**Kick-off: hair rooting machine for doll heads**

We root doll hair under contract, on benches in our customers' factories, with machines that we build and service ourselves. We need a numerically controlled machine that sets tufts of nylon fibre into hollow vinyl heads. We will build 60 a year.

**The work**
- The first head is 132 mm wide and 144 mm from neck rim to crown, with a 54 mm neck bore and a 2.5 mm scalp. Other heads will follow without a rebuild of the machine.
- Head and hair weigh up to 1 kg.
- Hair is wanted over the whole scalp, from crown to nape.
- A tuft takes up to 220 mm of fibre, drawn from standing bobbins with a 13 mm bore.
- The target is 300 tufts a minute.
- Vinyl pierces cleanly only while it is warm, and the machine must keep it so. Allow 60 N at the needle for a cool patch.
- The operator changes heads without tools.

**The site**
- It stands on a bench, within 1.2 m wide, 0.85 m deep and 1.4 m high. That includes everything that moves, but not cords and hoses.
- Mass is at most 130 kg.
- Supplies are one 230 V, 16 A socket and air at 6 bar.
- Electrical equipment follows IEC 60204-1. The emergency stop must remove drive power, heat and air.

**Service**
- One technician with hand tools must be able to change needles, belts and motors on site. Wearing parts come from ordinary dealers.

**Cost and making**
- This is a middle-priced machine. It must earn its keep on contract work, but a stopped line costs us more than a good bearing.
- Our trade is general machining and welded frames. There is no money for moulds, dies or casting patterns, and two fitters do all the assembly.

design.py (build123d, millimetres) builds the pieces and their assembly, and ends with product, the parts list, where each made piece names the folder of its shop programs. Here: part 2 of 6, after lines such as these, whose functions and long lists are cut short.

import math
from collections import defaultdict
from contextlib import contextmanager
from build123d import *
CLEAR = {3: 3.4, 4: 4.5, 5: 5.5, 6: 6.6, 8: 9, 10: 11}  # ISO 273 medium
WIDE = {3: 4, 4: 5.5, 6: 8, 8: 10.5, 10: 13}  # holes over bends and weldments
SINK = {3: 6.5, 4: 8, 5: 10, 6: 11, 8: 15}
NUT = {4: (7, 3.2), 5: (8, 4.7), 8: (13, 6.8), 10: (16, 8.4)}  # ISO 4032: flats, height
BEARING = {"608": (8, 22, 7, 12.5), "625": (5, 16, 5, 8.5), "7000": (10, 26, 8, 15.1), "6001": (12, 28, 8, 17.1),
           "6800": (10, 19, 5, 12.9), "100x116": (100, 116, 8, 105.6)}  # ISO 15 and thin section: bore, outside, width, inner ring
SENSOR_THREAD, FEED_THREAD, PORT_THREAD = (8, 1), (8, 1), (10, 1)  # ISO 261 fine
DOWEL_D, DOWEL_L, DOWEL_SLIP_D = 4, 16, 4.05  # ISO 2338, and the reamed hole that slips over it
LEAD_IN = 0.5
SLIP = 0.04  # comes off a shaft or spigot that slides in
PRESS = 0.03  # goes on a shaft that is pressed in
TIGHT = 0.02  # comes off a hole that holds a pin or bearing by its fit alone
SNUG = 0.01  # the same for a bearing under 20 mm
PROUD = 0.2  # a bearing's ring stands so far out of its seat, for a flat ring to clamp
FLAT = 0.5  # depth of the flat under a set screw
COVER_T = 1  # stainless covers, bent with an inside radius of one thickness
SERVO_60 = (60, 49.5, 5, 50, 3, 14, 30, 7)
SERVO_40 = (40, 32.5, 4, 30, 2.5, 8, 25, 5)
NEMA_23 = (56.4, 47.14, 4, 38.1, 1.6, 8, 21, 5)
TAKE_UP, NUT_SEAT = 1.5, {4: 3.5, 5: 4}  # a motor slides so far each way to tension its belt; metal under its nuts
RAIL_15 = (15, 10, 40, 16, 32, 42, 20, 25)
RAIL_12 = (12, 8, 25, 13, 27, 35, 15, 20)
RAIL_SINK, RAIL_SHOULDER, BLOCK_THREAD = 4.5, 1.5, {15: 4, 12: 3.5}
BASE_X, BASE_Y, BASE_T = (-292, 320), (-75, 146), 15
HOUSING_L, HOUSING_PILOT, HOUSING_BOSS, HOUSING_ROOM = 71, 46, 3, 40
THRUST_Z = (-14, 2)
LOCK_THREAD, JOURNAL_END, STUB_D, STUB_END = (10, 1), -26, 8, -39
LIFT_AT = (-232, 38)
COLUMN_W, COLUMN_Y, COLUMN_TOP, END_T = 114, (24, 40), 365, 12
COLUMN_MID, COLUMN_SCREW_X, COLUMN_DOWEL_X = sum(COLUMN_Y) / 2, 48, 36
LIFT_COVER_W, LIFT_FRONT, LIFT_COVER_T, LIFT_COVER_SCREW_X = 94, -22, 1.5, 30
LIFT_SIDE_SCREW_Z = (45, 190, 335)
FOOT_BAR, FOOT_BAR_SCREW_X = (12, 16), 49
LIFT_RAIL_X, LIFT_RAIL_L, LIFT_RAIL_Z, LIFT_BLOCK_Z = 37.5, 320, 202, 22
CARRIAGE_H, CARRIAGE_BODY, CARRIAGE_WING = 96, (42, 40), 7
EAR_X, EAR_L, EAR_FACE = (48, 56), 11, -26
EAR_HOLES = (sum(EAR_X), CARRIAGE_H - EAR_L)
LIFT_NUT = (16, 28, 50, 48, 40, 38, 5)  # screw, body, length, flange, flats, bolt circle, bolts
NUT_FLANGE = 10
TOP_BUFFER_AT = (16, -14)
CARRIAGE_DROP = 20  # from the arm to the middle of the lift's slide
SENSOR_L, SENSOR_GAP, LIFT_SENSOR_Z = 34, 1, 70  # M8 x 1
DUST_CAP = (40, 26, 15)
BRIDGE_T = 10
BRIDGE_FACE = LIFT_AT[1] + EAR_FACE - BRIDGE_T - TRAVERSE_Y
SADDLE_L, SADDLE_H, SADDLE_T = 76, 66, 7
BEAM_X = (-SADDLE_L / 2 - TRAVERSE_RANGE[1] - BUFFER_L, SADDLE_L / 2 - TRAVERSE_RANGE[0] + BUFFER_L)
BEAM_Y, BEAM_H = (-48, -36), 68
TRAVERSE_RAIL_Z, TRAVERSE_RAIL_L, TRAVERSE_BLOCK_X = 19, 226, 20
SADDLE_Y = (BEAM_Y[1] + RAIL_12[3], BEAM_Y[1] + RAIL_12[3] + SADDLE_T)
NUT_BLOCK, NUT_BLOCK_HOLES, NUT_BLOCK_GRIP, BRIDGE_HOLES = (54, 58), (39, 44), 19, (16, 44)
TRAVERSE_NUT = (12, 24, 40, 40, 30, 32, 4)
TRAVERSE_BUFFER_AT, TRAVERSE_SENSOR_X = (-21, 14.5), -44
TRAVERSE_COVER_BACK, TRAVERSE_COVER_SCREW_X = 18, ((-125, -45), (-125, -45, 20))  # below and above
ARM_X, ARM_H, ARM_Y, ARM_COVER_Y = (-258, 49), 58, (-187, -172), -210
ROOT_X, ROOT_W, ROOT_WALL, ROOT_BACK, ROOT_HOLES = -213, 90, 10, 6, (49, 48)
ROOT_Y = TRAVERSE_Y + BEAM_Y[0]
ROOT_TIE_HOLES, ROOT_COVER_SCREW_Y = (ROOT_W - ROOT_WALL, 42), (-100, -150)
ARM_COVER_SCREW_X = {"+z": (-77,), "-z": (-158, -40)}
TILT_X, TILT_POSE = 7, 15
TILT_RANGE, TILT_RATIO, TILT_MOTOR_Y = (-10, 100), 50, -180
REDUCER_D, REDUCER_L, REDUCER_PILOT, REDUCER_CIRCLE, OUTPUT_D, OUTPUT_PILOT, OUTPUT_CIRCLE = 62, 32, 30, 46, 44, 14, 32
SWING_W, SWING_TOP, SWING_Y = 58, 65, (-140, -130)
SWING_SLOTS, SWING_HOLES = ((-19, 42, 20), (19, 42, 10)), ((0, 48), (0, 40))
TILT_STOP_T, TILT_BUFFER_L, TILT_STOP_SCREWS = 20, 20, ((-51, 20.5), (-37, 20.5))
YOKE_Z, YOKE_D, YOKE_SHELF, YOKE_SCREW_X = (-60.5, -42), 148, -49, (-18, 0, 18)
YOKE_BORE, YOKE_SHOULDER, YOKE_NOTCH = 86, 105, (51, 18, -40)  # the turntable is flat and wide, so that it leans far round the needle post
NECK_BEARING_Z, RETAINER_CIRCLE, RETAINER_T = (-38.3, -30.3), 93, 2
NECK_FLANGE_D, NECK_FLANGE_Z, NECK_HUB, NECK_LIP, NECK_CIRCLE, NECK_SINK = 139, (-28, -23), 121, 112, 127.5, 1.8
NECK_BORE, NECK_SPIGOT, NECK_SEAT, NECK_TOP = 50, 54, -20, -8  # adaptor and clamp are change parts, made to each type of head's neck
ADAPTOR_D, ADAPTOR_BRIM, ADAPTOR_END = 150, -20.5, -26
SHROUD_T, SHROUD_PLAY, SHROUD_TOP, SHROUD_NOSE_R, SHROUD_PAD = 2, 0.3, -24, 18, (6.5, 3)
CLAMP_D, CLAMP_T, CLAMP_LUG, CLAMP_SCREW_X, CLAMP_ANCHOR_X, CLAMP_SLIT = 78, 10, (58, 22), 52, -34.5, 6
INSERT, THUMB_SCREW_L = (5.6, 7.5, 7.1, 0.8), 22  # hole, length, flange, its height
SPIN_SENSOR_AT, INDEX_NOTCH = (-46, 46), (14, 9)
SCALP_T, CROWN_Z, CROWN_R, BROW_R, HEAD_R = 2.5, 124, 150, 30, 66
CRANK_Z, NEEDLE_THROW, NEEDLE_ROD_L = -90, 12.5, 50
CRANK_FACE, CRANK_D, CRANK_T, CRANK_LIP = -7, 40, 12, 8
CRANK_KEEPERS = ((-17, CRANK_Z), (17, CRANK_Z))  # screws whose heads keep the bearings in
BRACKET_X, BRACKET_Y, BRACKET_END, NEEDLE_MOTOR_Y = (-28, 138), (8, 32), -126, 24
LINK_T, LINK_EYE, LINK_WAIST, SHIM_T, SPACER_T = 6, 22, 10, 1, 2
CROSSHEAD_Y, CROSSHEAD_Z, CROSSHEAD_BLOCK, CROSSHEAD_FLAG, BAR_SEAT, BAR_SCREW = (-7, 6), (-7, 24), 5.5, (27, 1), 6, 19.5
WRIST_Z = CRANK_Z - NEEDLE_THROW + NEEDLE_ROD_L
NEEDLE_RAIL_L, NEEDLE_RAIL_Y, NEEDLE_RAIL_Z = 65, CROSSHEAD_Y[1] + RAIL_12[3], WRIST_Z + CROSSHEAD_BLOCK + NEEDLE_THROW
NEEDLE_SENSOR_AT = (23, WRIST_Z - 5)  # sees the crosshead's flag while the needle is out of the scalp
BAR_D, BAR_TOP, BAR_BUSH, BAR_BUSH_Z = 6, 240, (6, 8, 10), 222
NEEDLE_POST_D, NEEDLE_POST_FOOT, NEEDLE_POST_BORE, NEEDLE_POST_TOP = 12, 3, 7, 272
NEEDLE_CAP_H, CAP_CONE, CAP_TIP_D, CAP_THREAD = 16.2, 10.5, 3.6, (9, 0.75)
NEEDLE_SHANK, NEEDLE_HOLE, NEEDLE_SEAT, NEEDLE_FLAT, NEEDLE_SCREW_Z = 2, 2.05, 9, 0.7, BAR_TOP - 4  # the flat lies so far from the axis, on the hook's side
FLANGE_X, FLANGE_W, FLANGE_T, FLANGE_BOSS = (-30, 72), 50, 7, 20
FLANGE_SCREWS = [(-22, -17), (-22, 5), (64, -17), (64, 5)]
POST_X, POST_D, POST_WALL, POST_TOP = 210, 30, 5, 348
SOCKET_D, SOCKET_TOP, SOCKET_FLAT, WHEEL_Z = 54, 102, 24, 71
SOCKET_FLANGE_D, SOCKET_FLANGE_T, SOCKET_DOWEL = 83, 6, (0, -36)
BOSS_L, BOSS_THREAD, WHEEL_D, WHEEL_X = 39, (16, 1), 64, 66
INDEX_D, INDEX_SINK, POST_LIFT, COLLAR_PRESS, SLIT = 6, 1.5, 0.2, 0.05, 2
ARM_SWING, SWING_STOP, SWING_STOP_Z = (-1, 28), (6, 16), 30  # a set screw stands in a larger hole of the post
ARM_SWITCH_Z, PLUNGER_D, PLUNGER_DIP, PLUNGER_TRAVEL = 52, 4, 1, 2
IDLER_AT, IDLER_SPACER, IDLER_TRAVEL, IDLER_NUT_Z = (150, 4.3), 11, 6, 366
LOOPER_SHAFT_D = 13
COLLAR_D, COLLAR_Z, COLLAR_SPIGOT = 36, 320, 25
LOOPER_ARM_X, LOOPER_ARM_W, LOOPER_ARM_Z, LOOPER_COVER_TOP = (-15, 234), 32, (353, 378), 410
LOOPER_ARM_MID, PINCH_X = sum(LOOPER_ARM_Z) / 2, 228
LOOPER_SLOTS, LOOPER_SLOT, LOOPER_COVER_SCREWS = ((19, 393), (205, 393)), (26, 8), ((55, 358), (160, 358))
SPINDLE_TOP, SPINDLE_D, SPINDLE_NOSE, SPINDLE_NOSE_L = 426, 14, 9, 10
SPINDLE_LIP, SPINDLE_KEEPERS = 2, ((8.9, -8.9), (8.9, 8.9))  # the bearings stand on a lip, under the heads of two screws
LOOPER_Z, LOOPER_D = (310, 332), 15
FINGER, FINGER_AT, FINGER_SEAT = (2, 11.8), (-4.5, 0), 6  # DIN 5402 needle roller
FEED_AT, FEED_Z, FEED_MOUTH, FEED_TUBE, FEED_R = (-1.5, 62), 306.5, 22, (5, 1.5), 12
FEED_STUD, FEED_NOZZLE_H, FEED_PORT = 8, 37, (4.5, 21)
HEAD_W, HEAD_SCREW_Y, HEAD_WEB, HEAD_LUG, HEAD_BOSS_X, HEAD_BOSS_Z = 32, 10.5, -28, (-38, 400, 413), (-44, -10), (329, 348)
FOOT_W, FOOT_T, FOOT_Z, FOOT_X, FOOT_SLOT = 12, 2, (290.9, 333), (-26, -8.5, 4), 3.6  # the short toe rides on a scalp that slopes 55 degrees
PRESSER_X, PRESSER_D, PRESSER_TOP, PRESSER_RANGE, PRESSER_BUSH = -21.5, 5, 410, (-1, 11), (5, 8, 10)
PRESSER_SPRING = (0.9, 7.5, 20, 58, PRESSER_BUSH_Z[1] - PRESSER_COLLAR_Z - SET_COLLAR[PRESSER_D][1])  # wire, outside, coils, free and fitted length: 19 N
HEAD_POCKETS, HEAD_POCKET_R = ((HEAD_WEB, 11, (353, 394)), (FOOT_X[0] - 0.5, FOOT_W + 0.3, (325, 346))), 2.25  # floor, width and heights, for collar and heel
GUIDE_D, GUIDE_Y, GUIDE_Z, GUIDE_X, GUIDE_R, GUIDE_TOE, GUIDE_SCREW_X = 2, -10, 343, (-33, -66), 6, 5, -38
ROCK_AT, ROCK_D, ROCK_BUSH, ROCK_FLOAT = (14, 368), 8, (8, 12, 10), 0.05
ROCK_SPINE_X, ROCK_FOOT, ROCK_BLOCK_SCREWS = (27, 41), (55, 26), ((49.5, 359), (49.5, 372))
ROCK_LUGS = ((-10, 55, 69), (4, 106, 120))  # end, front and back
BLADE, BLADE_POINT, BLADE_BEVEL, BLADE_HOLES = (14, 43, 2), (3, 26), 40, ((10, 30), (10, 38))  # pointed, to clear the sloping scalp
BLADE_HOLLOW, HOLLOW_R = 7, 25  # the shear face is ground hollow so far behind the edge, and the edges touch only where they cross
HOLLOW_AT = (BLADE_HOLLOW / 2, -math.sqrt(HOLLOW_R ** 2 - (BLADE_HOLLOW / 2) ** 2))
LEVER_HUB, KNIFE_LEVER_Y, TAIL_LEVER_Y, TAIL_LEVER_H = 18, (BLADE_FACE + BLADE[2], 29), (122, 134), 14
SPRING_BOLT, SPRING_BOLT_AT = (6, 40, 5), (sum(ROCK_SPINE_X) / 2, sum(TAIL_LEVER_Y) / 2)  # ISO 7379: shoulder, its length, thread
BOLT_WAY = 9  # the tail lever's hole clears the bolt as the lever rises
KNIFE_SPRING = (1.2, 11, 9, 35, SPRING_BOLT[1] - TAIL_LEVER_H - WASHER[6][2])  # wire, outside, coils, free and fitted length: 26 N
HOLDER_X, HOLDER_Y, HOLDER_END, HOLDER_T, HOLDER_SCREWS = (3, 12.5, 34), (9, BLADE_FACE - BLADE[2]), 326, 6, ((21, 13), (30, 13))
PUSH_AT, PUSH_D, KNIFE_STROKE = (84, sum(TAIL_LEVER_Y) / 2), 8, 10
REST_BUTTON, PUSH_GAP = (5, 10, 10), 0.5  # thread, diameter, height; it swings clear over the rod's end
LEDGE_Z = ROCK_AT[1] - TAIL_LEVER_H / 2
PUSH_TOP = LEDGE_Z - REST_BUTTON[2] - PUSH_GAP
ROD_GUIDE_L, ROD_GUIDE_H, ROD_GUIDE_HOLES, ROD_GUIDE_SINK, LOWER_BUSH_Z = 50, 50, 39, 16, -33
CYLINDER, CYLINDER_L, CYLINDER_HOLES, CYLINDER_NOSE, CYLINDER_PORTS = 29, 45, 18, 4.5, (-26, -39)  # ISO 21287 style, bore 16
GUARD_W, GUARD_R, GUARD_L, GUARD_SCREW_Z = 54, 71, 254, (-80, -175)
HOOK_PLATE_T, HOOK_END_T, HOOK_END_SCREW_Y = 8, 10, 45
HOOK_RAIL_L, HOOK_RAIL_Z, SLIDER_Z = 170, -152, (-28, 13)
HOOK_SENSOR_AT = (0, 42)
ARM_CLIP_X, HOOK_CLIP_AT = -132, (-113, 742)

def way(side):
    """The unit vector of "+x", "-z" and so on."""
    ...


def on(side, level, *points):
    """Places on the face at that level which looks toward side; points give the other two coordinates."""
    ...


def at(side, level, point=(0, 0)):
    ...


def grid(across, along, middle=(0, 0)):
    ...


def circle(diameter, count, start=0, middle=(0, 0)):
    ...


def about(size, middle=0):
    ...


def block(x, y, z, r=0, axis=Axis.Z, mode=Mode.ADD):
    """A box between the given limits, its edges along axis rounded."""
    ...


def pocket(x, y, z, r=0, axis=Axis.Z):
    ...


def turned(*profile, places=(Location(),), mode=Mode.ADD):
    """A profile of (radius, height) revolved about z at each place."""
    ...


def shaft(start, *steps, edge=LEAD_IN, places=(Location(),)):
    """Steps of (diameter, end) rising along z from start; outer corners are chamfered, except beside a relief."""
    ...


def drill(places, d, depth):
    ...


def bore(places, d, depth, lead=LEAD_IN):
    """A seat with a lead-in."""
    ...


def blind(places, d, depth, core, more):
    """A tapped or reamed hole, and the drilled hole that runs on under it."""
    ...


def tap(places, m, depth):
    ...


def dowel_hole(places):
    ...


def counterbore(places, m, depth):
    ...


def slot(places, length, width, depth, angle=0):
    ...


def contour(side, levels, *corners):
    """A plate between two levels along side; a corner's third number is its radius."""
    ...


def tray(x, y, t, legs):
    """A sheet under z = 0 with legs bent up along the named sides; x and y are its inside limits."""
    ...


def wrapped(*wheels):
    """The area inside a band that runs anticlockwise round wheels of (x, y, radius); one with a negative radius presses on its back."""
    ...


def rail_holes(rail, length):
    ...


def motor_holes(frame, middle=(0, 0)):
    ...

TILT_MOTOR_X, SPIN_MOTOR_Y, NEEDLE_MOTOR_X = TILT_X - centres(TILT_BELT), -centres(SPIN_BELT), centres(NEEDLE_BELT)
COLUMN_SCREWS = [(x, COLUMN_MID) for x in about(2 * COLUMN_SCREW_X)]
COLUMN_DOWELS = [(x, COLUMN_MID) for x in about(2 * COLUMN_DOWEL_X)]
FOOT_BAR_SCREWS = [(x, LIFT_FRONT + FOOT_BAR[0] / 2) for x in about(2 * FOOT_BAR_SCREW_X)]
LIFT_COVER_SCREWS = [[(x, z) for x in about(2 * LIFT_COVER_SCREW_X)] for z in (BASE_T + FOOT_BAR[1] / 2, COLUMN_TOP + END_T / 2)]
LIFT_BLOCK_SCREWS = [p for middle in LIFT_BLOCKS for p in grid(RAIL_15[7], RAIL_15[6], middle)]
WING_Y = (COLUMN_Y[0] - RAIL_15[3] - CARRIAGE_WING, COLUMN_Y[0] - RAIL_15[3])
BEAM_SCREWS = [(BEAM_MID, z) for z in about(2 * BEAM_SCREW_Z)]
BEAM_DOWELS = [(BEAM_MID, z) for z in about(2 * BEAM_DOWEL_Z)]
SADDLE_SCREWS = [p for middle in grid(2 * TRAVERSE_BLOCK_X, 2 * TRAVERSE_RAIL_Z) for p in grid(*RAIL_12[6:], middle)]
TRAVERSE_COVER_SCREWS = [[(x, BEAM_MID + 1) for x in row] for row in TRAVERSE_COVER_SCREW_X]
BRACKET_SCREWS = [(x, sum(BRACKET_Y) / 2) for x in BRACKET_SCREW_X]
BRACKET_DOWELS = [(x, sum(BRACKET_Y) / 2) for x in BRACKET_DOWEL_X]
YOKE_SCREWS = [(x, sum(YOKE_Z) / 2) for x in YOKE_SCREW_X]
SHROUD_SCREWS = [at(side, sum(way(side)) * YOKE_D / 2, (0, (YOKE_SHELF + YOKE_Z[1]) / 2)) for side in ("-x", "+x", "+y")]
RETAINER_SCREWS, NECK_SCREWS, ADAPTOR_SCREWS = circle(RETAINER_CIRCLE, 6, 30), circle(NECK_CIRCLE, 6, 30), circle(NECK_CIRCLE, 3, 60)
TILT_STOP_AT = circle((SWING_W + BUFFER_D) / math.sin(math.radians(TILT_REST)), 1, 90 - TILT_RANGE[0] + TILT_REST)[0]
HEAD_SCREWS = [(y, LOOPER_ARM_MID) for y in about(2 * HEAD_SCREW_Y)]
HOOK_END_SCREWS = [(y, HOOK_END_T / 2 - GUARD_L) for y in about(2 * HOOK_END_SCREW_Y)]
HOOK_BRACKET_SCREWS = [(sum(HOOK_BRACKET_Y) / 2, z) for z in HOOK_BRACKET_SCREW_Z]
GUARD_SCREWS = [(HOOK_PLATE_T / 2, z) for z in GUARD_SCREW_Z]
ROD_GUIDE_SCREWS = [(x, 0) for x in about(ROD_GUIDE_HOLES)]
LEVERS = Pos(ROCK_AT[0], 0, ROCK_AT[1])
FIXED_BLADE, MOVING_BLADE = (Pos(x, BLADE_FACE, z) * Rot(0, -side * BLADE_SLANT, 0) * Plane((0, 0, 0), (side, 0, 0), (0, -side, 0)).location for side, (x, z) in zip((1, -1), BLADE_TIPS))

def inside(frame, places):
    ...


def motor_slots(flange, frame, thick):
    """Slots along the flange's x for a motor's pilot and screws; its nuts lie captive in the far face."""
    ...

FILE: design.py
# Lift
def make_lift_column():
    with BuildPart() as column:
        height, between = (BASE_T, COLUMN_TOP), LIFT_RAIL_X - RAIL_15[0] / 2
        block(about(COLUMN_W), COLUMN_Y, height)
        block((-between, between - 0.5), (COLUMN_Y[0] - RAIL_SHOULDER, COLUMN_Y[0]), height)  # shoulder for the master rail
        tap(on("-y", COLUMN_Y[0], *[(x, LIFT_RAIL_Z + z) for x in about(2 * LIFT_RAIL_X) for z in rail_holes(RAIL_15, LIFT_RAIL_L)]), 3, 8)
        tap(on("-z", BASE_T, *COLUMN_SCREWS), 8, 17)
        tap(on("+z", COLUMN_TOP, *COLUMN_SCREWS), 5, 12)
        dowel_hole(on("-z", BASE_T, *COLUMN_DOWELS) + on("+z", COLUMN_TOP, *COLUMN_DOWELS))
        for side, x in zip(("-x", "+x"), about(COLUMN_W)):
            tap(on(side, x, *[(COLUMN_MID, z) for z in LIFT_SIDE_SCREW_Z]), 3, 6.5)
        drill(on("+y", COLUMN_Y[1], (0, LIFT_SENSOR_Z)), 8, 20)  # M8 x 1
    return column.part


def make_lift_top_plate():
    with BuildPart() as plate:
        top = COLUMN_TOP + END_T
        half = [(LIFT_COVER_W / 2, LIFT_FRONT), (LIFT_COVER_W / 2, WING_Y[1] + 6, 4.5), (COLUMN_W / 2, WING_Y[1] + 6), (COLUMN_W / 2, COLUMN_Y[1])]
        contour("+z", (COLUMN_TOP, top), *half, *[(-x, *rest) for x, *rest in half[::-1]])  # the slide's ears rise past it
        bore(on("+z", top), BEARING["608"][1] - TIGHT, END_T)
        counterbore(on("+z", top, *COLUMN_SCREWS), 5, END_T)
        drill(on("+z", top, *COLUMN_DOWELS), DOWEL_SLIP_D, END_T)
        drill(on("+z", top, TOP_BUFFER_AT), 3, END_T)
        tap(on("-y", LIFT_FRONT, *LIFT_COVER_SCREWS[1]), 3, 6.5)
    return plate.part


def make_dust_cap():
    with BuildPart() as cap:
        brim, crown, height = DUST_CAP
        shaft(-4, (BEARING["608"][1] + 0.08, 0), (brim, 4), (crown, height), edge=1)
        drill(on("-z", -4), 16, height)
    return cap.part


def make_lift_foot_bar():
    with BuildPart() as bar:
        block(about(COLUMN_W), (LIFT_FRONT, LIFT_FRONT + FOOT_BAR[0]), (BASE_T, BASE_T + FOOT_BAR[1]))
        counterbore(on("+z", BASE_T + FOOT_BAR[1], *FOOT_BAR_SCREWS), 4, FOOT_BAR[1])
        tap(on("-y", LIFT_FRONT, *LIFT_COVER_SCREWS[0]), 3, 6.5)
    return bar.part


def make_lift_slide():
    with BuildPart() as slide:
        height = about(CARRIAGE_H)
        block(about(CARRIAGE_BODY[0]), about(CARRIAGE_BODY[1]), height)
        ears, top = grid(*EAR_HOLES, (0, CARRIAGE_DROP)), height[1] + CARRIAGE_DROP
        half = [(EAR_X[1], height[0]), (EAR_X[1], top), (EAR_X[0], top), (EAR_X[0], height[1], 8.5)]
        contour("+y", WING_Y, *half, *[(-x, *rest) for x, *rest in half[::-1]])
        for x, z in ears:  # they reach past the cover
            block(about(EAR_X[1] - EAR_X[0], x), (EAR_FACE, WING_Y[0]), (min(z - EAR_L / 2, height[1] - EAR_L), z + EAR_L / 2))
        tap(on("-y", EAR_FACE, *ears), 4, 9)
        drill(on("-y", WING_Y[0], *LIFT_BLOCK_SCREWS), CLEAR[3], CARRIAGE_WING)
        drill(on("-z", height[0]), LIFT_NUT[0] + 2, CARRIAGE_H)
        bore(on("-z", height[0]), LIFT_NUT[1] + 0.5, LIFT_NUT[2] - NUT_FLANGE + 1)
        tap(on("-z", height[0], *circle(LIFT_NUT[5], 4, 45)), LIFT_NUT[6], 12)
    return slide.part


def make_lift_cover():
    with BuildPart() as cover:
        block(about(LIFT_COVER_W), (-LIFT_COVER_T, 0), (BASE_T + 1, COLUMN_TOP + END_T), 2, Axis.Y)
        drill(on("+y", 0, *LIFT_COVER_SCREWS[0], *LIFT_COVER_SCREWS[1]), WIDE[3], LIFT_COVER_T)
    return cover.part


def make_lift_side_cover():
    with BuildPart() as cover:
        block((0, COVER_T), (LIFT_FRONT, COLUMN_Y[1]), (BASE_T + 1, COLUMN_TOP + END_T), 2, Axis.X)
        drill(on("-x", 0, *[(COLUMN_MID, z) for z in LIFT_SIDE_SCREW_Z]), WIDE[3], COVER_T)
    return cover.part


# Traverse
def make_bridge_plate():
    with BuildPart() as plate:
        block(about(COLUMN_W), (BRIDGE_FACE, BRIDGE_FACE + BRIDGE_T), about(CARRIAGE_H), 2, Axis.Y)
        counterbore(on("-y", BRIDGE_FACE, *grid(*EAR_HOLES)), 4, BRIDGE_T)
        counterbore(on("+y", BRIDGE_FACE + BRIDGE_T, *grid(*BRIDGE_HOLES)), 5, BRIDGE_T)
    return plate.part


def make_nut_housing():
    with BuildPart() as housing:
        block(about(NUT_BLOCK[0]), (SADDLE_Y[1], BRIDGE_FACE), about(NUT_BLOCK[1]), 3, Axis.Y)
        drill(on("+y", BRIDGE_FACE, *grid(*NUT_BLOCK_HOLES)), CLEAR[5], BRIDGE_FACE - SADDLE_Y[1])
        drill(on("+x", NUT_BLOCK[0] / 2), TRAVERSE_NUT[0] + 2, NUT_BLOCK[0])
        bore(on("+x", NUT_BLOCK[0] / 2), TRAVERSE_NUT[1] + 0.5, TRAVERSE_NUT[2] - NUT_FLANGE + 1)
        tap(on("+x", NUT_BLOCK[0] / 2, *circle(TRAVERSE_NUT[5], 4, 45)), TRAVERSE_NUT[6], 8)
        drill(on("+y", BRIDGE_FACE, *grid(*NUT_BLOCK_HOLES)), SINK[5], BRIDGE_FACE - SADDLE_Y[1] - NUT_BLOCK_GRIP)
        tap(on("+y", BRIDGE_FACE, *grid(*BRIDGE_HOLES)), 5, 10)
    return housing.part


def make_saddle():
    with BuildPart() as saddle:
        block(about(SADDLE_L), SADDLE_Y, about(SADDLE_H))
        counterbore(on("+y", SADDLE_Y[1], *SADDLE_SCREWS), 3, SADDLE_T)
        drill(on("+y", SADDLE_Y[1], *grid(*NUT_BLOCK_HOLES)), 5, SADDLE_T)
    return saddle.part


def make_traverse_beam():
    with BuildPart() as beam:
        between = TRAVERSE_RAIL_Z - RAIL_12[0] / 2
        block(BEAM_X, BEAM_Y, about(BEAM_H))
        block(BEAM_X, (BEAM_Y[1], BEAM_Y[1] + RAIL_SHOULDER), (0.5 - between, between))  # shoulder for the master rail
        tap(on("+y", BEAM_Y[1], *[(sum(BEAM_X) / 2 + x, z) for x in rail_holes(RAIL_12, TRAVERSE_RAIL_L) for z in about(2 * TRAVERSE_RAIL_Z)]), 3, 7.5)
        for side, x in zip(("-x", "+x"), BEAM_X):
            tap(on(side, x, *BEAM_SCREWS), 4, 10.5)
            dowel_hole(on(side, x, *BEAM_DOWELS))
        for side, z, row in zip(("-z", "+z"), about(BEAM_H), TRAVERSE_COVER_SCREWS):
            tap(on(side, z, *row), 3, 6.5)
        drill(on("-y", BEAM_Y[0], *grid(*ROOT_HOLES, (ROOT_X - LIFT_AT[0], 0))), 5, 15)
        drill(on("-y", BEAM_Y[0], (TRAVERSE_SENSOR_X, 0)), 8, 15)  # M8 x 1
    return beam.part


def traverse_end(side, back):
    """An end plate from x = 0 outward, screwed and dowelled to the beam."""
    outside = END_T * way(side).X
    block((0, outside), (BEAM_Y[0], back), about(BEAM_H), 2, Axis.X)
    counterbore(on(side, outside, *BEAM_SCREWS), 4, END_T)
    drill(on(side, outside, *BEAM_DOWELS), DOWEL_SLIP_D, END_T)
    drill(on(side, outside, TRAVERSE_BUFFER_AT), 3, END_T)


def make_traverse_motor_plate():
    with BuildPart() as plate:
        traverse_end("-x", SERVO_60[0] / 2)
        bore(on("-x", -END_T), HOUSING_PILOT, END_T)
        drill(on("+x", 0, *motor_holes(SERVO_60)), CLEAR[5], END_T)
    return plate.part


def make_traverse_end_plate():
    with BuildPart() as plate:
        traverse_end("+x", TRAVERSE_COVER_BACK)
        bore(on("+x", END_T), BEARING["608"][1] - TIGHT, END_T)
    return plate.part


def make_traverse_cover():
    with BuildPart() as cover:
        face, window = BEAM_Y[0] - COVER_T, (ROOT_X - LIFT_AT[0] - ROOT_W / 2 - 1, BEAM_X[1] + END_T)
        tray((BEAM_X[0] - END_T, BEAM_X[1] + END_T), about(BEAM_H), COVER_T, dict.fromkeys(("-y", "+y"), TRAVERSE_COVER_BACK - face))
        pocket(window, about(2 * BEAM_H), (-COVER_T, 2 * COVER_T))  # the arm's root passes through
        pocket(window, (BEAM_H / 2 - COVER_T, BEAM_H), (-COVER_T, BEAM_H))
        drill(on("+z", 0, (TRAVERSE_SENSOR_X, 0)), 20, COVER_T)
        for side, y, row in zip(("+y", "-y"), about(BEAM_H), reversed(TRAVERSE_COVER_SCREWS)):
            drill(on(side, y, *[(x, depth - face) for x, depth in row]), WIDE[3], COVER_T)
    return cover.part


# Tilt arm
def make_arm_root():
    with BuildPart() as root:
        block(about(ROOT_W, ROOT_X), (ARM_Y[1], ROOT_Y), about(ARM_H))
        pocket(about(ROOT_W - 2 * ROOT_WALL, ROOT_X), (ARM_Y[0], ROOT_Y - ROOT_BACK), about(ARM_H), 6.25)
        drill(on("+y", ROOT_Y, *grid(*ROOT_HOLES, (ROOT_X, 0))), CLEAR[5], ROOT_BACK)
        tap(on("-y", ARM_Y[1], *grid(*ROOT_TIE_HOLES, (ROOT_X, 0))), 5, 13)
        for side, x in zip(("-x", "+x"), about(ROOT_W, ROOT_X)):
            drill(on(side, x, *[(y, 0) for y in ROOT_COVER_SCREW_Y]), 3, ROOT_WALL)
    return root.part


def make_root_cover():
    with BuildPart() as cover:
        tray(about(ROOT_W), (ARM_Y[1] + 0.5, ROOT_Y - 2.5), COVER_T, dict.fromkeys(("-x", "+x"), ARM_H + COVER_T))
        for side, x in zip(("+x", "-x"), about(ROOT_W)):
            drill(on(side, x, *[(y, ARM_H / 2 + COVER_T) for y in ROOT_COVER_SCREW_Y]), WIDE[3], COVER_T)
    return cover.part


def make_tilt_arm():
    with BuildPart() as arm:
        thick = ARM_Y[1] - ARM_Y[0]
        block(ARM_X, ARM_Y, about(ARM_H))
        pocket(about(SERVO_40[0] + 3 + 2 * TAKE_UP, TILT_MOTOR_X), (TILT_MOTOR_Y, ARM_Y[1]), about(SERVO_40[0] + 3), 4.5, Axis.Y)
        motor_slots(at("-y", TILT_MOTOR_Y, (TILT_MOTOR_X, 0)), SERVO_40, thick)
        bore(on("+y", ARM_Y[1], (TILT_X, 0)), REDUCER_PILOT, thick)
        counterbore(on("-y", ARM_Y[0], *circle(REDUCER_CIRCLE, 6, 0, (TILT_X, 0))), 4, thick)
        drill(on("-y", ARM_Y[0], *grid(*ROOT_TIE_HOLES, (ROOT_X, 0))), CLEAR[5], thick)
        for side, places in ARM_COVER_SCREW_X.items():
            tap(on(side, way(side).Z * ARM_H / 2, *[(x, sum(ARM_Y) / 2) for x in places]), 3, 6.5)
        tap(on("-z", -ARM_H / 2, (ARM_CLIP_X, sum(ARM_Y) / 2)), 3, 6.5)
        tap(inside(Pos(TILT_X, 0), on("+y", ARM_Y[1], *TILT_STOP_SCREWS)), 5, 11.2)
    return arm.part


def make_tilt_stop():
    with BuildPart() as stop:
        (x, z), top = TILT_STOP_AT, ARM_H / 2 - 1
        contour("+y", (ARM_Y[1], ARM_Y[1] + TILT_STOP_T), (-58, 13, 2), (-31, 13, 2), (-23, top, 4), (x, z + 12, 5), (x - 11, z + 3, 5), (-41, top, 3.5), (-58, top, 2))
        drill(on("-y", ARM_Y[1], *TILT_STOP_SCREWS), CLEAR[5], TILT_STOP_T)
        drill(on("-y", ARM_Y[1], TILT_STOP_AT), 8, TILT_STOP_T)
    return stop.part


def make_arm_cover():
    with BuildPart() as cover:
        tray((ARM_X[0] - 0.5, ARM_X[1] + 0.5), about(ARM_H), COVER_T, dict.fromkeys(("-x", "+x", "-y", "+y"), ARM_Y[1] - ARM_COVER_Y))
        for side, places in ARM_COVER_SCREW_X.items():
            drill(on(side[0] + "y", -way(side).Z * ARM_H / 2, *[(x, sum(ARM_Y) / 2 - ARM_COVER_Y) for x in places]), WIDE[3], COVER_T)
        drill(on("-y", ARM_H / 2, (ARM_CLIP_X, sum(ARM_Y) / 2 - ARM_COVER_Y)), WIDE[3], COVER_T)
    return cover.part


# Yoke and neck spindle
def make_swing_plate():
    with BuildPart() as plate:
        thick = SWING_Y[1] - SWING_Y[0]
        block(about(SWING_W), SWING_Y, (YOKE_Z[0], SWING_TOP), 2, Axis.Y)
        bore(on("-y", SWING_Y[0]), OUTPUT_PILOT, thick)
        counterbore(on("+y", SWING_Y[1], *circle(OUTPUT_CIRCLE, 6)), 5, thick)
        counterbore(on("-y", SWING_Y[0], *YOKE_SCREWS), 5, thick)
        for x, z, length in SWING_SLOTS:  # fixing points for a face guide
            slot(on("-y", SWING_Y[0], (x, z)), length, CLEAR[5], thick, 90)
        drill(on("-y", SWING_Y[0], *SWING_HOLES), CLEAR[3], thick)
    return plate.part


def make_yoke():
    with BuildPart() as yoke:
        thick, top, (reach, wide, roof) = YOKE_Z[1] - YOKE_Z[0], NECK_BEARING_Z[1] - PROUD, YOKE_NOTCH
        with BuildSketch(Plane.XY.offset(YOKE_Z[0])) as plan:
            Circle(YOKE_D / 2)
            Rectangle(SWING_W, -SWING_Y[1], align=(Align.CENTER, Align.MAX))
            fillet(plan.vertices().filter_by_position(Axis.Y, -YOKE_D / 2, -1), 10)
        extrude(amount=thick)
        pocket(about(2 * YOKE_D), (SPIN_MOTOR_Y - NEMA_23[0] / 2 - 1 - TAKE_UP, YOKE_D), (YOKE_Z[0], YOKE_SHELF))
        shaft(YOKE_Z[1], (YOKE_SHOULDER, NECK_BEARING_Z[0]), (BEARING["100x116"][0], top), edge=0)
        motor_slots(Pos(0, SPIN_MOTOR_Y, YOKE_SHELF) * Rot(0, 0, 90), NEMA_23, thick)
        drill(on("+z", top), YOKE_BORE, top - YOKE_SHELF)
        pocket((0, reach), about(wide), (YOKE_SHELF, roof), 6.5)  # for the needle post at the steepest tilt
        tap(on("+z", top, *RETAINER_SCREWS) + SHROUD_SCREWS, 3, 7)
        drill(on("-z", YOKE_SHELF, SPIN_SENSOR_AT), 8, thick)  # M8 x 1
        tap(on("-y", SWING_Y[1], *YOKE_SCREWS), 5, 10)
    return yoke.part


def make_bearing_retainer():
    with BuildPart() as ring:
        with BuildSketch():
            Circle(YOKE_SHOULDER / 2)
            Circle(YOKE_BORE / 2 - 2, mode=Mode.SUBTRACT)
        extrude(amount=RETAINER_T)
        drill(on("-z", 0, *RETAINER_SCREWS), CLEAR[3], RETAINER_T)
    return ring.part


def make_neck_spindle():
    with BuildPart() as spindle:
        end, (under, top) = NECK_BEARING_Z[0] + PROUD, NECK_FLANGE_Z
        shaft(end, (NECK_HUB - SLIP, under), (NECK_FLANGE_D, top))
        bore(on("+z", top), NECK_LIP, top - end)
        bore(on("-z", end), BEARING["100x116"][1], NECK_BEARING_Z[1] - end)
        for d, depth in ((CLEAR[3], top - under), (SINK[3], NECK_SINK)):
            drill(on("+z", top, *NECK_SCREWS), d, depth)
        drill(on("+z", top, *ADAPTOR_SCREWS), 3, top - under)
    return spindle.part


def make_index_ring():
    """Clamps the pulley and the bearing's outer ring to the spindle; the index sensor sees its notch."""
    with BuildPart() as ring:
        with BuildSketch():
            Circle(NECK_FLANGE_D / 2)
            Circle(NECK_LIP / 2, mode=Mode.SUBTRACT)
            with Locations((NECK_FLANGE_D / 2, 0)):
                RectangleRounded(2 * INDEX_NOTCH[1], INDEX_NOTCH[0], 2, mode=Mode.SUBTRACT)
        extrude(amount=RETAINER_T)
        drill(on("-z", 0, *NECK_SCREWS), 3, RETAINER_T)
    return ring.part


def make_neck_adaptor():
    with BuildPart() as adaptor:
        shaft(ADAPTOR_END, (NECK_LIP - SLIP, NECK_FLANGE_Z[1]), (ADAPTOR_D, ADAPTOR_BRIM), (CLAMP_D + 2, NECK_SEAT), (NECK_SPIGOT, NECK_TOP))
        bore(on("-z", ADAPTOR_END), NECK_BORE, NECK_TOP - ADAPTOR_END, NECK_SEAT - ADAPTOR_END)
        bore(on("+z", NECK_TOP), NECK_BORE, 2 * LEAD_IN)
        drill(on("+z", ADAPTOR_BRIM, *ADAPTOR_SCREWS), CLEAR[3], ADAPTOR_BRIM - ADAPTOR_END)
        drill(on("+z", NECK_SEAT, (CLAMP_ANCHOR_X, 0)), 3, NECK_SEAT - ADAPTOR_END)
    return adaptor.part


def make_spin_belt_shroud():
    """Keeps the hanging hair out of the belt; the adaptor's brim laps over its opening."""
    with BuildPart() as shroud:
        for grow, top, mode in ((SHROUD_PLAY + SHROUD_T, SHROUD_TOP, Mode.ADD), (SHROUD_PLAY, SHROUD_TOP - SHROUD_T, Mode.SUBTRACT)):
            with BuildSketch(Plane.XY.offset(YOKE_SHELF)):
                add(wrapped((0, 0, YOKE_D / 2 + grow), (0, SPIN_MOTOR_Y, SHROUD_NOSE_R + grow)))
            extrude(amount=top - YOKE_SHELF, mode=mode)
        fillet(shroud.faces().sort_by(Axis.Z)[-1].edges(), SHROUD_T)
        pocket(about(SWING_W + 1), (SWING_Y[1], 0), (YOKE_SHELF, YOKE_Z[1]))
        drill(on("+z", SHROUD_TOP), NECK_FLANGE_D + 2, SHROUD_T)
        shaft(0, SHROUD_PAD, edge=0, places=SHROUD_SCREWS)
        drill([place * Pos(0, 0, SHROUD_PAD[1]) for place in SHROUD_SCREWS], CLEAR[3], SHROUD_PAD[1])
    return shroud.part


def make_neck_clamp():
    with BuildPart() as clamp:
        with BuildSketch() as plan:
            Circle(CLAMP_D / 2)
            Rectangle(*CLAMP_LUG, align=(Align.MIN, Align.CENTER))
            fillet(plan.vertices().filter_by_position(Axis.X, 1, CLAMP_D / 2), 4.5)
        extrude(amount=CLAMP_T)
        bore(on("+z", CLAMP_T), NECK_SPIGOT + 2 * SCALP_T, CLAMP_T)
        pocket((0, CLAMP_LUG[0]), about(CLAMP_SLIT), (0, CLAMP_T))
        drill(on("+y", CLAMP_LUG[1] / 2, (CLAMP_SCREW_X, CLAMP_T / 2)), INSERT[0], CLAMP_LUG[1] / 2)
        drill(on("-y", -CLAMP_LUG[1] / 2, (CLAMP_SCREW_X, CLAMP_T / 2)), CLEAR[4], CLAMP_LUG[1] / 2)
        counterbore(on("+z", CLAMP_T, (CLAMP_ANCHOR_X, 0)), 3, CLAMP_T)
    return clamp.part


# Needle drive
def make_needle_bracket():
    with BuildPart() as bracket:
        thick, motor = BRACKET_Y[1] - BRACKET_Y[0], (NEEDLE_MOTOR_X, CRANK_Z)
        block(BRACKET_X, BRACKET_Y, (BRACKET_END, 0), 3, Axis.Y)
        pocket(about(SERVO_60[0] + 4 + 2 * TAKE_UP, motor[0]), (BRACKET_Y[0], NEEDLE_MOTOR_Y), about(SERVO_60[0] + 4, CRANK_Z), 6.5, Axis.Y)
        motor_slots(at("+y", NEEDLE_MOTOR_Y, motor), SERVO_60, thick)
        bore(on("-y", BRACKET_Y[0], (0, CRANK_Z)), BEARING["6001"][1] - TIGHT, thick - CRANK_LIP)
        drill(on("-y", BRACKET_Y[0], (0, CRANK_Z)), 24, thick)
        tap(on("-y", BRACKET_Y[0], *CRANK_KEEPERS), 4, 9.5)
        pocket(about(RAIL_12[4] + 4), (BRACKET_Y[0], NEEDLE_RAIL_Y), (NEEDLE_RAIL_Z - NEEDLE_RAIL_L / 2 - 3, 10), 6.5, Axis.Y)
        tap(on("-y", NEEDLE_RAIL_Y, *[(0, NEEDLE_RAIL_Z + z) for z in rail_holes(RAIL_12, NEEDLE_RAIL_L)]), 3, 7.5)
        drill(on("+y", BRACKET_Y[1], NEEDLE_SENSOR_AT), 8, thick)  # M8 x 1
        tap(on("+z", 0, *BRACKET_SCREWS), 6, 14)
        dowel_hole(on("+z", 0, *BRACKET_DOWELS))
    return bracket.part


def make_crankshaft():
    with BuildPart() as crank:
        journal, pulley = BEARING["6001"][0], BRACKET_Y[1] + SPACER_T - CRANK_FACE
        shaft(0, (CRANK_D, CRANK_T), (16, BRACKET_Y[0] - CRANK_FACE), (journal, pulley + 26))
        pocket((journal / 2 - FLAT, journal), about(journal), (pulley, pulley + 26))
        tap(on("-z", 0, (0, NEEDLE_THROW)), 5, 7.5)
    return crank.part


def connecting_rod(length):
    """The seats open to opposite sides, so that their lips hold the rod on its bearings both ways."""
    with BuildPart() as rod:
        with BuildSketch() as plan:
            with Locations((0, 0), (length, 0)):
                Circle(LINK_EYE / 2)
            Rectangle(length, LINK_WAIST, align=(Align.MIN, Align.CENTER))
            fillet([v for v in plan.vertices() if abs(v.Y) > 1], 7)
        extrude(amount=LINK_T)
        bore(on("-z", 0) + on("+z", LINK_T, (length, 0)), BEARING["625"][1] - SNUG, BEARING["625"][2])
        drill(on("-z", 0, (0, 0), (length, 0)), 13.5, LINK_T)
    return rod.part


def make_needle_rod():
    return connecting_rod(NEEDLE_ROD_L)


def make_crosshead():
    with BuildPart() as crosshead:
        (front, back), (low, top), (reach, flag), half = CROSSHEAD_Y, CROSSHEAD_Z, CROSSHEAD_FLAG, RAIL_12[4] / 2 + 1
        contour("+y", CROSSHEAD_Y, (-half, low, 2), (reach, low, 1), (reach, flag, 1), (half, flag, 3.5), (half, top, 2), (-half, top, 2))
        drill(on("-y", front), 5, back - front)
        counterbore(on("-y", front, *grid(RAIL_12[7], RAIL_12[6], (0, CROSSHEAD_BLOCK))), 3, back - front)
        blind(on("+z", top), BAR_D, top - BAR_SEAT, BAR_D - 0.2, 1)
        drill(on("-x", -half, (0, BAR_SCREW)), 4, half)
    return crosshead.part


def make_needle_bar():
    with BuildPart() as bar:  # its flat and the needle's turn every hook to the front
        shaft(WRIST_Z + BAR_SEAT, (BAR_D, BAR_TOP), edge=0.3)
        pocket((-BAR_D, FLAT - BAR_D / 2), about(BAR_D), about(9, WRIST_Z + BAR_SCREW - 1))
        blind(on("+z", BAR_TOP), NEEDLE_HOLE, NEEDLE_SEAT, NEEDLE_HOLE - 0.2, 1)
        drill(on("-y", -BAR_D / 2, (0, NEEDLE_SCREW_Z)), 2.5, BAR_D)
    return bar.part


def make_needle_post():
    with BuildPart() as post:
        shaft(NEEDLE_POST_FOOT, (NEEDLE_POST_D, NEEDLE_POST_TOP), edge=0.3)
        drill(on("-z", 0), NEEDLE_POST_BORE, NEEDLE_POST_TOP)
        blind(on("+z", NEEDLE_POST_TOP), BAR_BUSH[1], NEEDLE_POST_TOP - BAR_BUSH_Z, BAR_BUSH[1] - 0.2, 1)
        drill(on("+z", NEEDLE_POST_TOP), CAP_THREAD[0], 7)
        drill(on("-y", -NEEDLE_POST_D / 2, (0, NEEDLE_SCREW_Z)), CLEAR[3], NEEDLE_POST_D / 2 - 1)  # for the key to the needle's screw
    return post.part


def make_needle_cap():
    with BuildPart() as cap:
        shaft(-6, (CAP_THREAD[0], -1.5), (CAP_THREAD[0] - 1.2, 0))
        turned((0, 0), (NEEDLE_POST_D / 2, 0), (NEEDLE_POST_D / 2, NEEDLE_CAP_H - CAP_CONE), (CAP_TIP_D / 2, NEEDLE_CAP_H), (0, NEEDLE_CAP_H))
        drill(on("-z", -6), 3.5, 18)
        drill(on("+z", NEEDLE_CAP_H), 2, NEEDLE_CAP_H)
    return cap.part


def make_needle_flange():
    with BuildPart() as flange:
        top = BASE_T + FLANGE_T
        block(FLANGE_X, about(FLANGE_W), (BASE_T, top), 3)
        shaft(0, (FLANGE_BOSS - SLIP, BASE_T), edge=0)
        bore(on("+z", top), NEEDLE_POST_D - PRESS, top - NEEDLE_POST_FOOT)
        drill(on("+z", top), CLEAR[8], top)
        counterbore(on("+z", top, *FLANGE_SCREWS), 4, FLANGE_T)
    return flange.part


# Post and looper arm
def make_post_socket():
    with BuildPart() as socket:  # the motor housing's screws squeeze its flange against the base plate
        under = -SOCKET_FLANGE_T
        shaft(under, (SOCKET_FLANGE_D, 0), (SOCKET_D - SLIP, SOCKET_TOP))
        bore(on("-z", under), HOUSING_PILOT, 11.5)
        drill(on("-z", under), 24, SOCKET_TOP)
        bore(on("+z", SOCKET_TOP), POST_D + 0.05, SOCKET_TOP - BASE_T + POST_LIFT)
        drill(on("-z", under, *motor_holes(SERVO_60)), CLEAR[5], SOCKET_FLANGE_T)
        drill(on("-z", under, SOCKET_DOWEL), DOWEL_SLIP_D, SOCKET_FLANGE_T)
        pocket((SOCKET_FLAT, SOCKET_D), about(SOCKET_D), about(42, WHEEL_Z))
        drill(on("+x", SOCKET_FLAT, (0, WHEEL_Z)), BOSS_THREAD[0], SOCKET_FLAT)
        for d, z in ((SWING_STOP[0], SWING_STOP_Z), (SENSOR_THREAD[0], ARM_SWITCH_Z)):
            drill(on("+y", SOCKET_D / 2, (0, z)), d, SOCKET_D / 2)
    return socket.part

def make_clamp_boss():
    with BuildPart() as boss:
        shaft(-8, (BOSS_THREAD[0], -2), (14.4, 0), (40, 6), (26, BOSS_L))
        drill(on("-z", -8), 10, 20)
        drill(on("+z", BOSS_L), CLEAR[10], BOSS_L - 12)
    return boss.part


def make_post():
    with BuildPart() as post:
        with BuildSketch(Plane.XY.offset(BASE_T)):
            Circle(POST_D / 2)
            Circle(POST_D / 2 - POST_WALL, mode=Mode.SUBTRACT)
        extrude(amount=POST_TOP - BASE_T)
        bore(on("+x", POST_D / 2, (0, WHEEL_Z)), INDEX_D, POST_WALL + 1, INDEX_SINK)  # the hand wheel's cone seats all round, and brings the arm back over the needle
        bore(on("+y", POST_D / 2, (0, ARM_SWITCH_Z)), PLUNGER_D - 1, POST_WALL + 1)
        half = math.radians(ARM_SWING[1] - ARM_SWING[0]) / 2 + math.asin(SWING_STOP[0] / POST_D)
        drill([Rot(0, 0, sum(ARM_SWING) / 2) * at("+y", POST_D / 2, (0, SWING_STOP_Z))], round(POST_D * math.sin(half), 1), 2 * POST_WALL)
    return post.part


def make_post_collar():
    with BuildPart() as collar:
        shaft(COLLAR_Z, (COLLAR_D, LOOPER_ARM_Z[0]), (COLLAR_SPIGOT - SLIP / 2, LOOPER_ARM_Z[1]))
        bore(on("-z", COLLAR_Z), POST_D - COLLAR_PRESS, POST_TOP - COLLAR_Z)
        drill(on("-z", COLLAR_Z), 16, LOOPER_ARM_Z[1] - COLLAR_Z)
        bore(on("+z", LOOPER_ARM_Z[1]), BEARING["6800"][1] - SNUG, BEARING["6800"][2])
    return collar.part


def make_looper_shaft():
    with BuildPart() as drive:
        journal, arm = BEARING["6800"][0], LOOPER_ARM_Z[1] + SOCKET_FLANGE_T
        top = arm + 23
        shaft(STUB_END, (STUB_D, JOURNAL_END), (LOCK_THREAD[0], THRUST_Z[0] - 1), (8.4, THRUST_Z[0] + 1), (BEARING["7000"][0], THRUST_Z[1]),
              (LOOPER_SHAFT_D, arm - 6), (journal, top), edge=0.3)
        pocket((journal / 2 - FLAT, journal), about(journal), (arm + SPACER_T, top))
    return drive.part


def make_looper_arm():
    with BuildPart() as arm:
        low, top = LOOPER_ARM_Z
        block(LOOPER_ARM_X, about(LOOPER_ARM_W), LOOPER_ARM_Z)
        bore(on("+z", top), BEARING["6800"][1] - SNUG, top - low - SPINDLE_LIP)
        drill(on("+z", top), BEARING["6800"][1] - 2, top - low)
        tap(on("+z", top, *SPINDLE_KEEPERS), 4, 9.5)
        bore(on("-z", low, (POST_X, 0)), COLLAR_SPIGOT, top - low)
        pocket((POST_X, LOOPER_ARM_X[1]), about(SLIT), LOOPER_ARM_Z)
        drill(on("+y", LOOPER_ARM_W / 2, (PINCH_X, LOOPER_ARM_MID)), 4, LOOPER_ARM_W)
        counterbore(on("+y", LOOPER_ARM_W / 2, (PINCH_X, LOOPER_ARM_MID)), 4, LOOPER_ARM_W / 2)
        tap(on("-x", LOOPER_ARM_X[0], *HEAD_SCREWS), 4, 9.5)
        tap(on("+y", LOOPER_ARM_W / 2, *ROCK_BLOCK_SCREWS), 4, 12)
        tap(on("-y", -LOOPER_ARM_W / 2, *LOOPER_COVER_SCREWS), 3, 6.5)
        tap(on("-z", low, *HOLDER_SCREWS), 3, 7)
        slot(on("+z", top, IDLER_AT), CLEAR[5] + IDLER_TRAVEL, CLEAR[5], top - low, 90)
        slot(on("+z", IDLER_NUT_Z, IDLER_AT), NUT[5][0] + 3 + IDLER_TRAVEL, NUT[5][0] + 0.2, top - low, 90)
    return arm.part


def make_looper_cover():
    with BuildPart() as cover:
        deep = LOOPER_COVER_TOP - LOOPER_ARM_Z[0]
        tray((LOOPER_ARM_X[0] + 0.5, LOOPER_ARM_X[1] + 0.5), about(LOOPER_ARM_W), COVER_T, {"+y": deep, "-y": 30, "+x": 30})
        drill(on("+z", 0), 13, COVER_T)
        for x, z in LOOPER_SLOTS:  # to see the belt on its pulleys
            pocket(about(LOOPER_SLOT[0], x), (0, LOOPER_ARM_W), about(LOOPER_SLOT[1], LOOPER_COVER_TOP - z), 2, Axis.Y)
        drill(on("-y", LOOPER_ARM_W / 2, *[(x, LOOPER_COVER_TOP - z) for x, z in LOOPER_COVER_SCREWS]), WIDE[3], COVER_T)
    return cover.part


def make_looper_spindle():
    with BuildPart() as spindle:
        journal, seat = BEARING["6800"][0], LOOPER_ARM_Z[0] + SPINDLE_LIP
        shaft(LOOPER_Z[1] - SPINDLE_NOSE_L, (SPINDLE_NOSE - SLIP, LOOPER_Z[1]), (SPINDLE_D, seat - 1), (12.5, seat), (journal, SPINDLE_TOP), edge=0.3)
        pocket((journal / 2 - FLAT, journal), about(journal), (LOOPER_ARM_Z[1] + SPACER_T, LOOPER_ARM_Z[1] + 13))
    return spindle.part


def make_looper():
    with BuildPart() as looper:
        shaft(LOOPER_Z[0], (LOOPER_D, LOOPER_Z[1]))
        bore(on("+z", LOOPER_Z[1]), SPINDLE_NOSE, SPINDLE_NOSE_L + 0.5)
        drill(on("-z", LOOPER_Z[0]), 4, LOOPER_Z[1] - LOOPER_Z[0])  # the needle rises into this hole
        blind(on("-z", LOOPER_Z[0], FINGER_AT), FINGER[0] - TIGHT, FINGER_SEAT, FINGER[0] - 0.2, 1.5)
        drill(on("+y", LOOPER_D / 2, (0, LOOPER_Z[1] - 5)), 3, LOOPER_D / 2)
    return looper.part


def make_sewing_head():
    with BuildPart() as head:
        (lug, under, top), (left, right), (low, high), back = HEAD_LUG, HEAD_BOSS_X, HEAD_BOSS_Z, LOOPER_ARM_X[0]
        contour("+y", about(HEAD_W), (back, top, 2), (lug, top, 4), (lug, under, 4), (HEAD_WEB, under, 4.5), (HEAD_WEB, high, 4.5),
                (left, high, 3), (left, low, 5), (right, low, 2), (right, high), (back, high, 4.5))
        counterbore(on("-x", HEAD_WEB, *HEAD_SCREWS), 4, back - HEAD_WEB)
        for floor, wide, z in HEAD_POCKETS:
            pocket((floor, right), about(wide), z, HEAD_POCKET_R, Axis.X)
        bore(on("+z", top, (PRESSER_X, 0)), PRESSER_BUSH[1], top - low)
        drill(on("-x", left, (GUIDE_Y, GUIDE_Z)), GUIDE_D + 0.1, GUIDE_X[0] - left)
        tap(on("-y", -HEAD_W / 2, (GUIDE_SCREW_X, GUIDE_Z)), 3, HEAD_W / 2 + GUIDE_Y + 2)
    return head.part


def make_presser_foot():
    with BuildPart() as foot:
        (heel, shin, toe), (sole, top), t = FOOT_X, FOOT_Z, FOOT_T
        contour("+y", about(FOOT_W), (heel, top), (shin, top, 2 * t), (shin, sole + t, t), (toe, sole + t), (toe, sole),
                (shin - t, sole, 2 * t), (shin - t, top - t, t), (heel, top - t))
        drill(on("+z", top, (PRESSER_X, 0)), CLEAR[3], t)
        slot(on("-z", sole, (0, -FOOT_W / 2)), FOOT_W + FOOT_SLOT, FOOT_SLOT, t, 90)  # open to the front, where the spin draws the tuft off the hook
    return foot.part


def make_presser_bar():
    with BuildPart() as bar:
        shaft(FOOT_Z[1], (PRESSER_D, PRESSER_TOP), edge=0.2)
        tap(on("-z", FOOT_Z[1]), 3, 7)
    return bar.part


def coil_spring(wire, outside, coils, free, fitted):
    return make_ring(outside - 2 * wire, outside, fitted)  # the room that its coils take


def make_presser_spring():
    return coil_spring(*PRESSER_SPRING)


def make_feed_tube():
    with BuildPart() as tube:
        top = LOOPER_ARM_Z[1] - FEED_STUD
        with BuildLine(Plane.XZ) as path:
            FilletPolyline((0, top), (0, FEED_Z), (FEED_MOUTH - FEED_AT[1], FEED_Z), radius=FEED_R)
        with BuildSketch(Plane.XY.offset(top)):
            Circle(FEED_TUBE[0] / 2)
            Circle(FEED_TUBE[0] / 2 - FEED_TUBE[1], mode=Mode.SUBTRACT)
        sweep(path=path.wire())
    return tube.part


def make_loop_guide():
    with BuildPart() as guide:
        with BuildLine(Plane.XZ) as path:
            Line((GUIDE_X[0], 0), (GUIDE_X[1], 0))
            ThreePointArc((GUIDE_X[1], 0), (GUIDE_X[1] - GUIDE_R, -GUIDE_R), (GUIDE_X[1], -2 * GUIDE_R))
            Line((GUIDE_X[1], -2 * GUIDE_R), (GUIDE_X[1] + GUIDE_TOE, -2 * GUIDE_R))
        with BuildSketch(Plane.YZ.offset(GUIDE_X[0])):
            Circle(GUIDE_D / 2)
        sweep(path=path.wire())
    return guide.part


# Knife
def make_rock_housing():
    with BuildPart() as housing:
        (left, right), (toe, instep), (low, top), root, end = ROCK_SPINE_X, ROCK_FOOT, LOOPER_ARM_Z, LOOPER_ARM_W / 2, TAIL_LEVER_Y[1]
        lugs = [corner for x, front, back in ROCK_LUGS[::-1] for corner in ((left, back, 4.5), (x, back, 2), (x, front, 2), (left, front, 4.5))]
        contour("+z", LOOPER_ARM_Z, (left, root), (toe, root), (toe, instep, 1), (right, instep, 4.5), (right, end, 2), (left, end, 2), *lugs)
        back = ROCK_LUGS[1][2]
        pocket((0, toe), (back, end), (LEDGE_Z, top))  # the tail lever rests on this ledge when the knife is open
        bore(on("+y", back, ROCK_AT), ROCK_BUSH[1], back - root)
        drill(on("+y", instep, *ROCK_BLOCK_SCREWS), CLEAR[4], instep)
        drill(on("+z", LEDGE_Z, SPRING_BOLT_AT), SPRING_BOLT[2], top - low)
        blind(on("+z", top, FEED_AT), FEED_THREAD[0], FEED_STUD + 1.5, FEED_THREAD[0] - FEED_THREAD[1], 3)
        drill(on("+z", top, FEED_AT), FEED_TUBE[0] + 0.1, top - low)
        drill(on("-x", ROCK_LUGS[0][0], (FEED_AT[1], low + 5)), 3, FEED_AT[0] - ROCK_LUGS[0][0])
    return housing.part


def make_rock_shaft():
    with BuildPart() as rock:
        shaft(KNIFE_LEVER_Y[0], (ROCK_D, TAIL_LEVER_Y[1]), edge=0.3)
        for seat in (KNIFE_LEVER_Y, TAIL_LEVER_Y):
            pocket((-ROCK_D, FLAT - ROCK_D / 2), about(ROCK_D), seat)
    return rock.part


def lever_hub(y):
    bore(on("+y", y[1]), ROCK_D, y[1] - y[0])
    drill(on("-x", -LEVER_HUB / 2, (sum(y) / 2, 0)), 4, LEVER_HUB / 2)


def blade_screws(blade):
    return [(hole.position.X, hole.position.Z) for hole in inside(blade, on("+z", 0, *BLADE_HOLES))]


def make_knife_lever():
    with BuildPart() as lever:
        r, holes = LEVER_HUB / 2, blade_screws(LEVERS.inverse() * MOVING_BLADE)
        (left, right), low, high = about(10, holes[0][0]), holes[0][1] - 4.5, holes[1][1] + 4.5
        contour("+y", KNIFE_LEVER_Y, (r, r, 5), (-r, r, 5), (-r, -6, 4.5), (left, high, 3), (left, low, 3), (right, low, 3), (r, -r, 5))
        lever_hub(KNIFE_LEVER_Y)
        drill(on("+y", KNIFE_LEVER_Y[1], *holes), 3, KNIFE_LEVER_Y[1])
    return lever.part


def make_tail_lever():
    with BuildPart() as lever:
        r, reach = LEVER_HUB / 2, PUSH_AT[0] - ROCK_AT[0]
        block((-r, reach + r), TAIL_LEVER_Y, about(TAIL_LEVER_H), 3, Axis.Y)
        lever_hub(TAIL_LEVER_Y)
        for (x, y), d in ((SPRING_BOLT_AT, BOLT_WAY), (PUSH_AT, REST_BUTTON[0])):
            drill(on("+z", TAIL_LEVER_H / 2, (x - ROCK_AT[0], y)), d, TAIL_LEVER_H)
    return lever.part


def make_knife_spring():
    return coil_spring(*KNIFE_SPRING)


def blade_blank(stock=0):
    """With so much left on each face for grinding."""
    with BuildPart() as blank:
        wide, long, thick = BLADE
        contour("+z", (-stock, thick + stock), (0, 0), (BLADE_POINT[0], 0), (wide, BLADE_POINT[1]), (wide, long), (0, long))
        drill(on("+z", thick + stock, *BLADE_HOLES), CLEAR[3], thick + 2 * stock)
    return blank.part


def make_knife_blade():
    with BuildPart() as blade:
        _, long, thick = BLADE
        add(blade_blank())
        with BuildSketch(Plane.XZ):
            Polygon((0, 0), (thick / math.tan(math.radians(BLADE_BEVEL)), thick), (0, thick), align=None)
        extrude(amount=-long, mode=Mode.SUBTRACT)
        with BuildSketch(Plane.XZ):
            with Locations(HOLLOW_AT):
                Circle(HOLLOW_R)
        extrude(amount=-long, mode=Mode.SUBTRACT)
    return blade.part


def make_blade_holder():
    with BuildPart() as holder:
        top, (left, inner, right) = LOOPER_ARM_Z[0], HOLDER_X
        contour("+y", HOLDER_Y, (left, top), (right, top), (right, top - HOLDER_T, 1), (inner, top - HOLDER_T, 4.5), (inner, HOLDER_END, 2), (left, HOLDER_END, 2))
        drill(on("+z", top, *HOLDER_SCREWS), CLEAR[3], HOLDER_T)
        drill(on("+y", HOLDER_Y[1], *blade_screws(FIXED_BLADE)), 3, HOLDER_Y[1])
    return holder.part


def make_rod_guide():
    with BuildPart() as guide:
        corners = on("+z", 0, *grid(CYLINDER_HOLES, CYLINDER_HOLES))
        block(about(ROD_GUIDE_L), about(CYLINDER), (-ROD_GUIDE_H, 0))
        bore(on("+z", 0), ROCK_BUSH[1], ROD_GUIDE_H)
        drill(corners, CLEAR[4], ROD_GUIDE_H)
        drill(corners, SINK[4], ROD_GUIDE_SINK)
        tap(on("+z", 0, *ROD_GUIDE_SCREWS), 5, 12)
    return guide.part


def make_push_rod():
    with BuildPart() as rod:
        nose = CYLINDER_NOSE - ROD_GUIDE_H
        shaft(nose - 8, (4, nose - 1.5), (3, nose), (PUSH_D, PUSH_TOP))
        drill(on("+x", PUSH_D / 2, (0, PUSH_TOP - 10)), 3, PUSH_D)  # for the bar that tightens it
    return rod.part


# Draw hook
def guard_outline(r, x, mode=Mode.ADD):
    """Round about the crank, straight down to the foot."""
    with BuildSketch(Plane.YZ.offset(x[0])) as outline:
        with BuildLine():
            Polyline((-r, 0), (-r, -GUARD_L), (r, -GUARD_L), (r, 0))
            ThreePointArc((r, 0), (0, r), (-r, 0))
        make_face()
    extrude(outline.sketch, amount=x[1] - x[0], dir=(1, 0, 0), mode=mode)


def make_hook_plate():
    with BuildPart() as plate:
        t = HOOK_PLATE_T
        guard_outline(GUARD_R, (0, t))
        bore(on("-x", 0), NEMA_23[3], t)
        drill(on("-x", 0, *motor_holes(NEMA_23)), 4, t)
        drill(on("-x", 0, *[(0, HOOK_RAIL_Z + z) for z in rail_holes(RAIL_12, HOOK_RAIL_L)]), 3, t)
        drill(on("-x", 0, HOOK_SENSOR_AT), 8, t)  # M8 x 1
        drill(on("-x", 0, *HOOK_END_SCREWS), CLEAR[4], t)
        drill(on("-x", 0, *HOOK_BRACKET_SCREWS), CLEAR[6], t)
        tap(on("-y", -GUARD_R, *GUARD_SCREWS) + on("+y", GUARD_R, *GUARD_SCREWS), 4, 9)
    return plate.part


def make_hook_guard():
    with BuildPart() as guard:
        guard_outline(GUARD_R + COVER_T, (0, GUARD_W - COVER_T))
        guard_outline(GUARD_R, (0, GUARD_W), Mode.SUBTRACT)
        drill(on("+y", -GUARD_R, *GUARD_SCREWS) + on("-y", GUARD_R, *GUARD_SCREWS), 5, COVER_T)
    return guard.part


def make_guard_side():
    with BuildPart() as side:
        guard_outline(GUARD_R + COVER_T, (GUARD_W - COVER_T, GUARD_W))
    return side.part
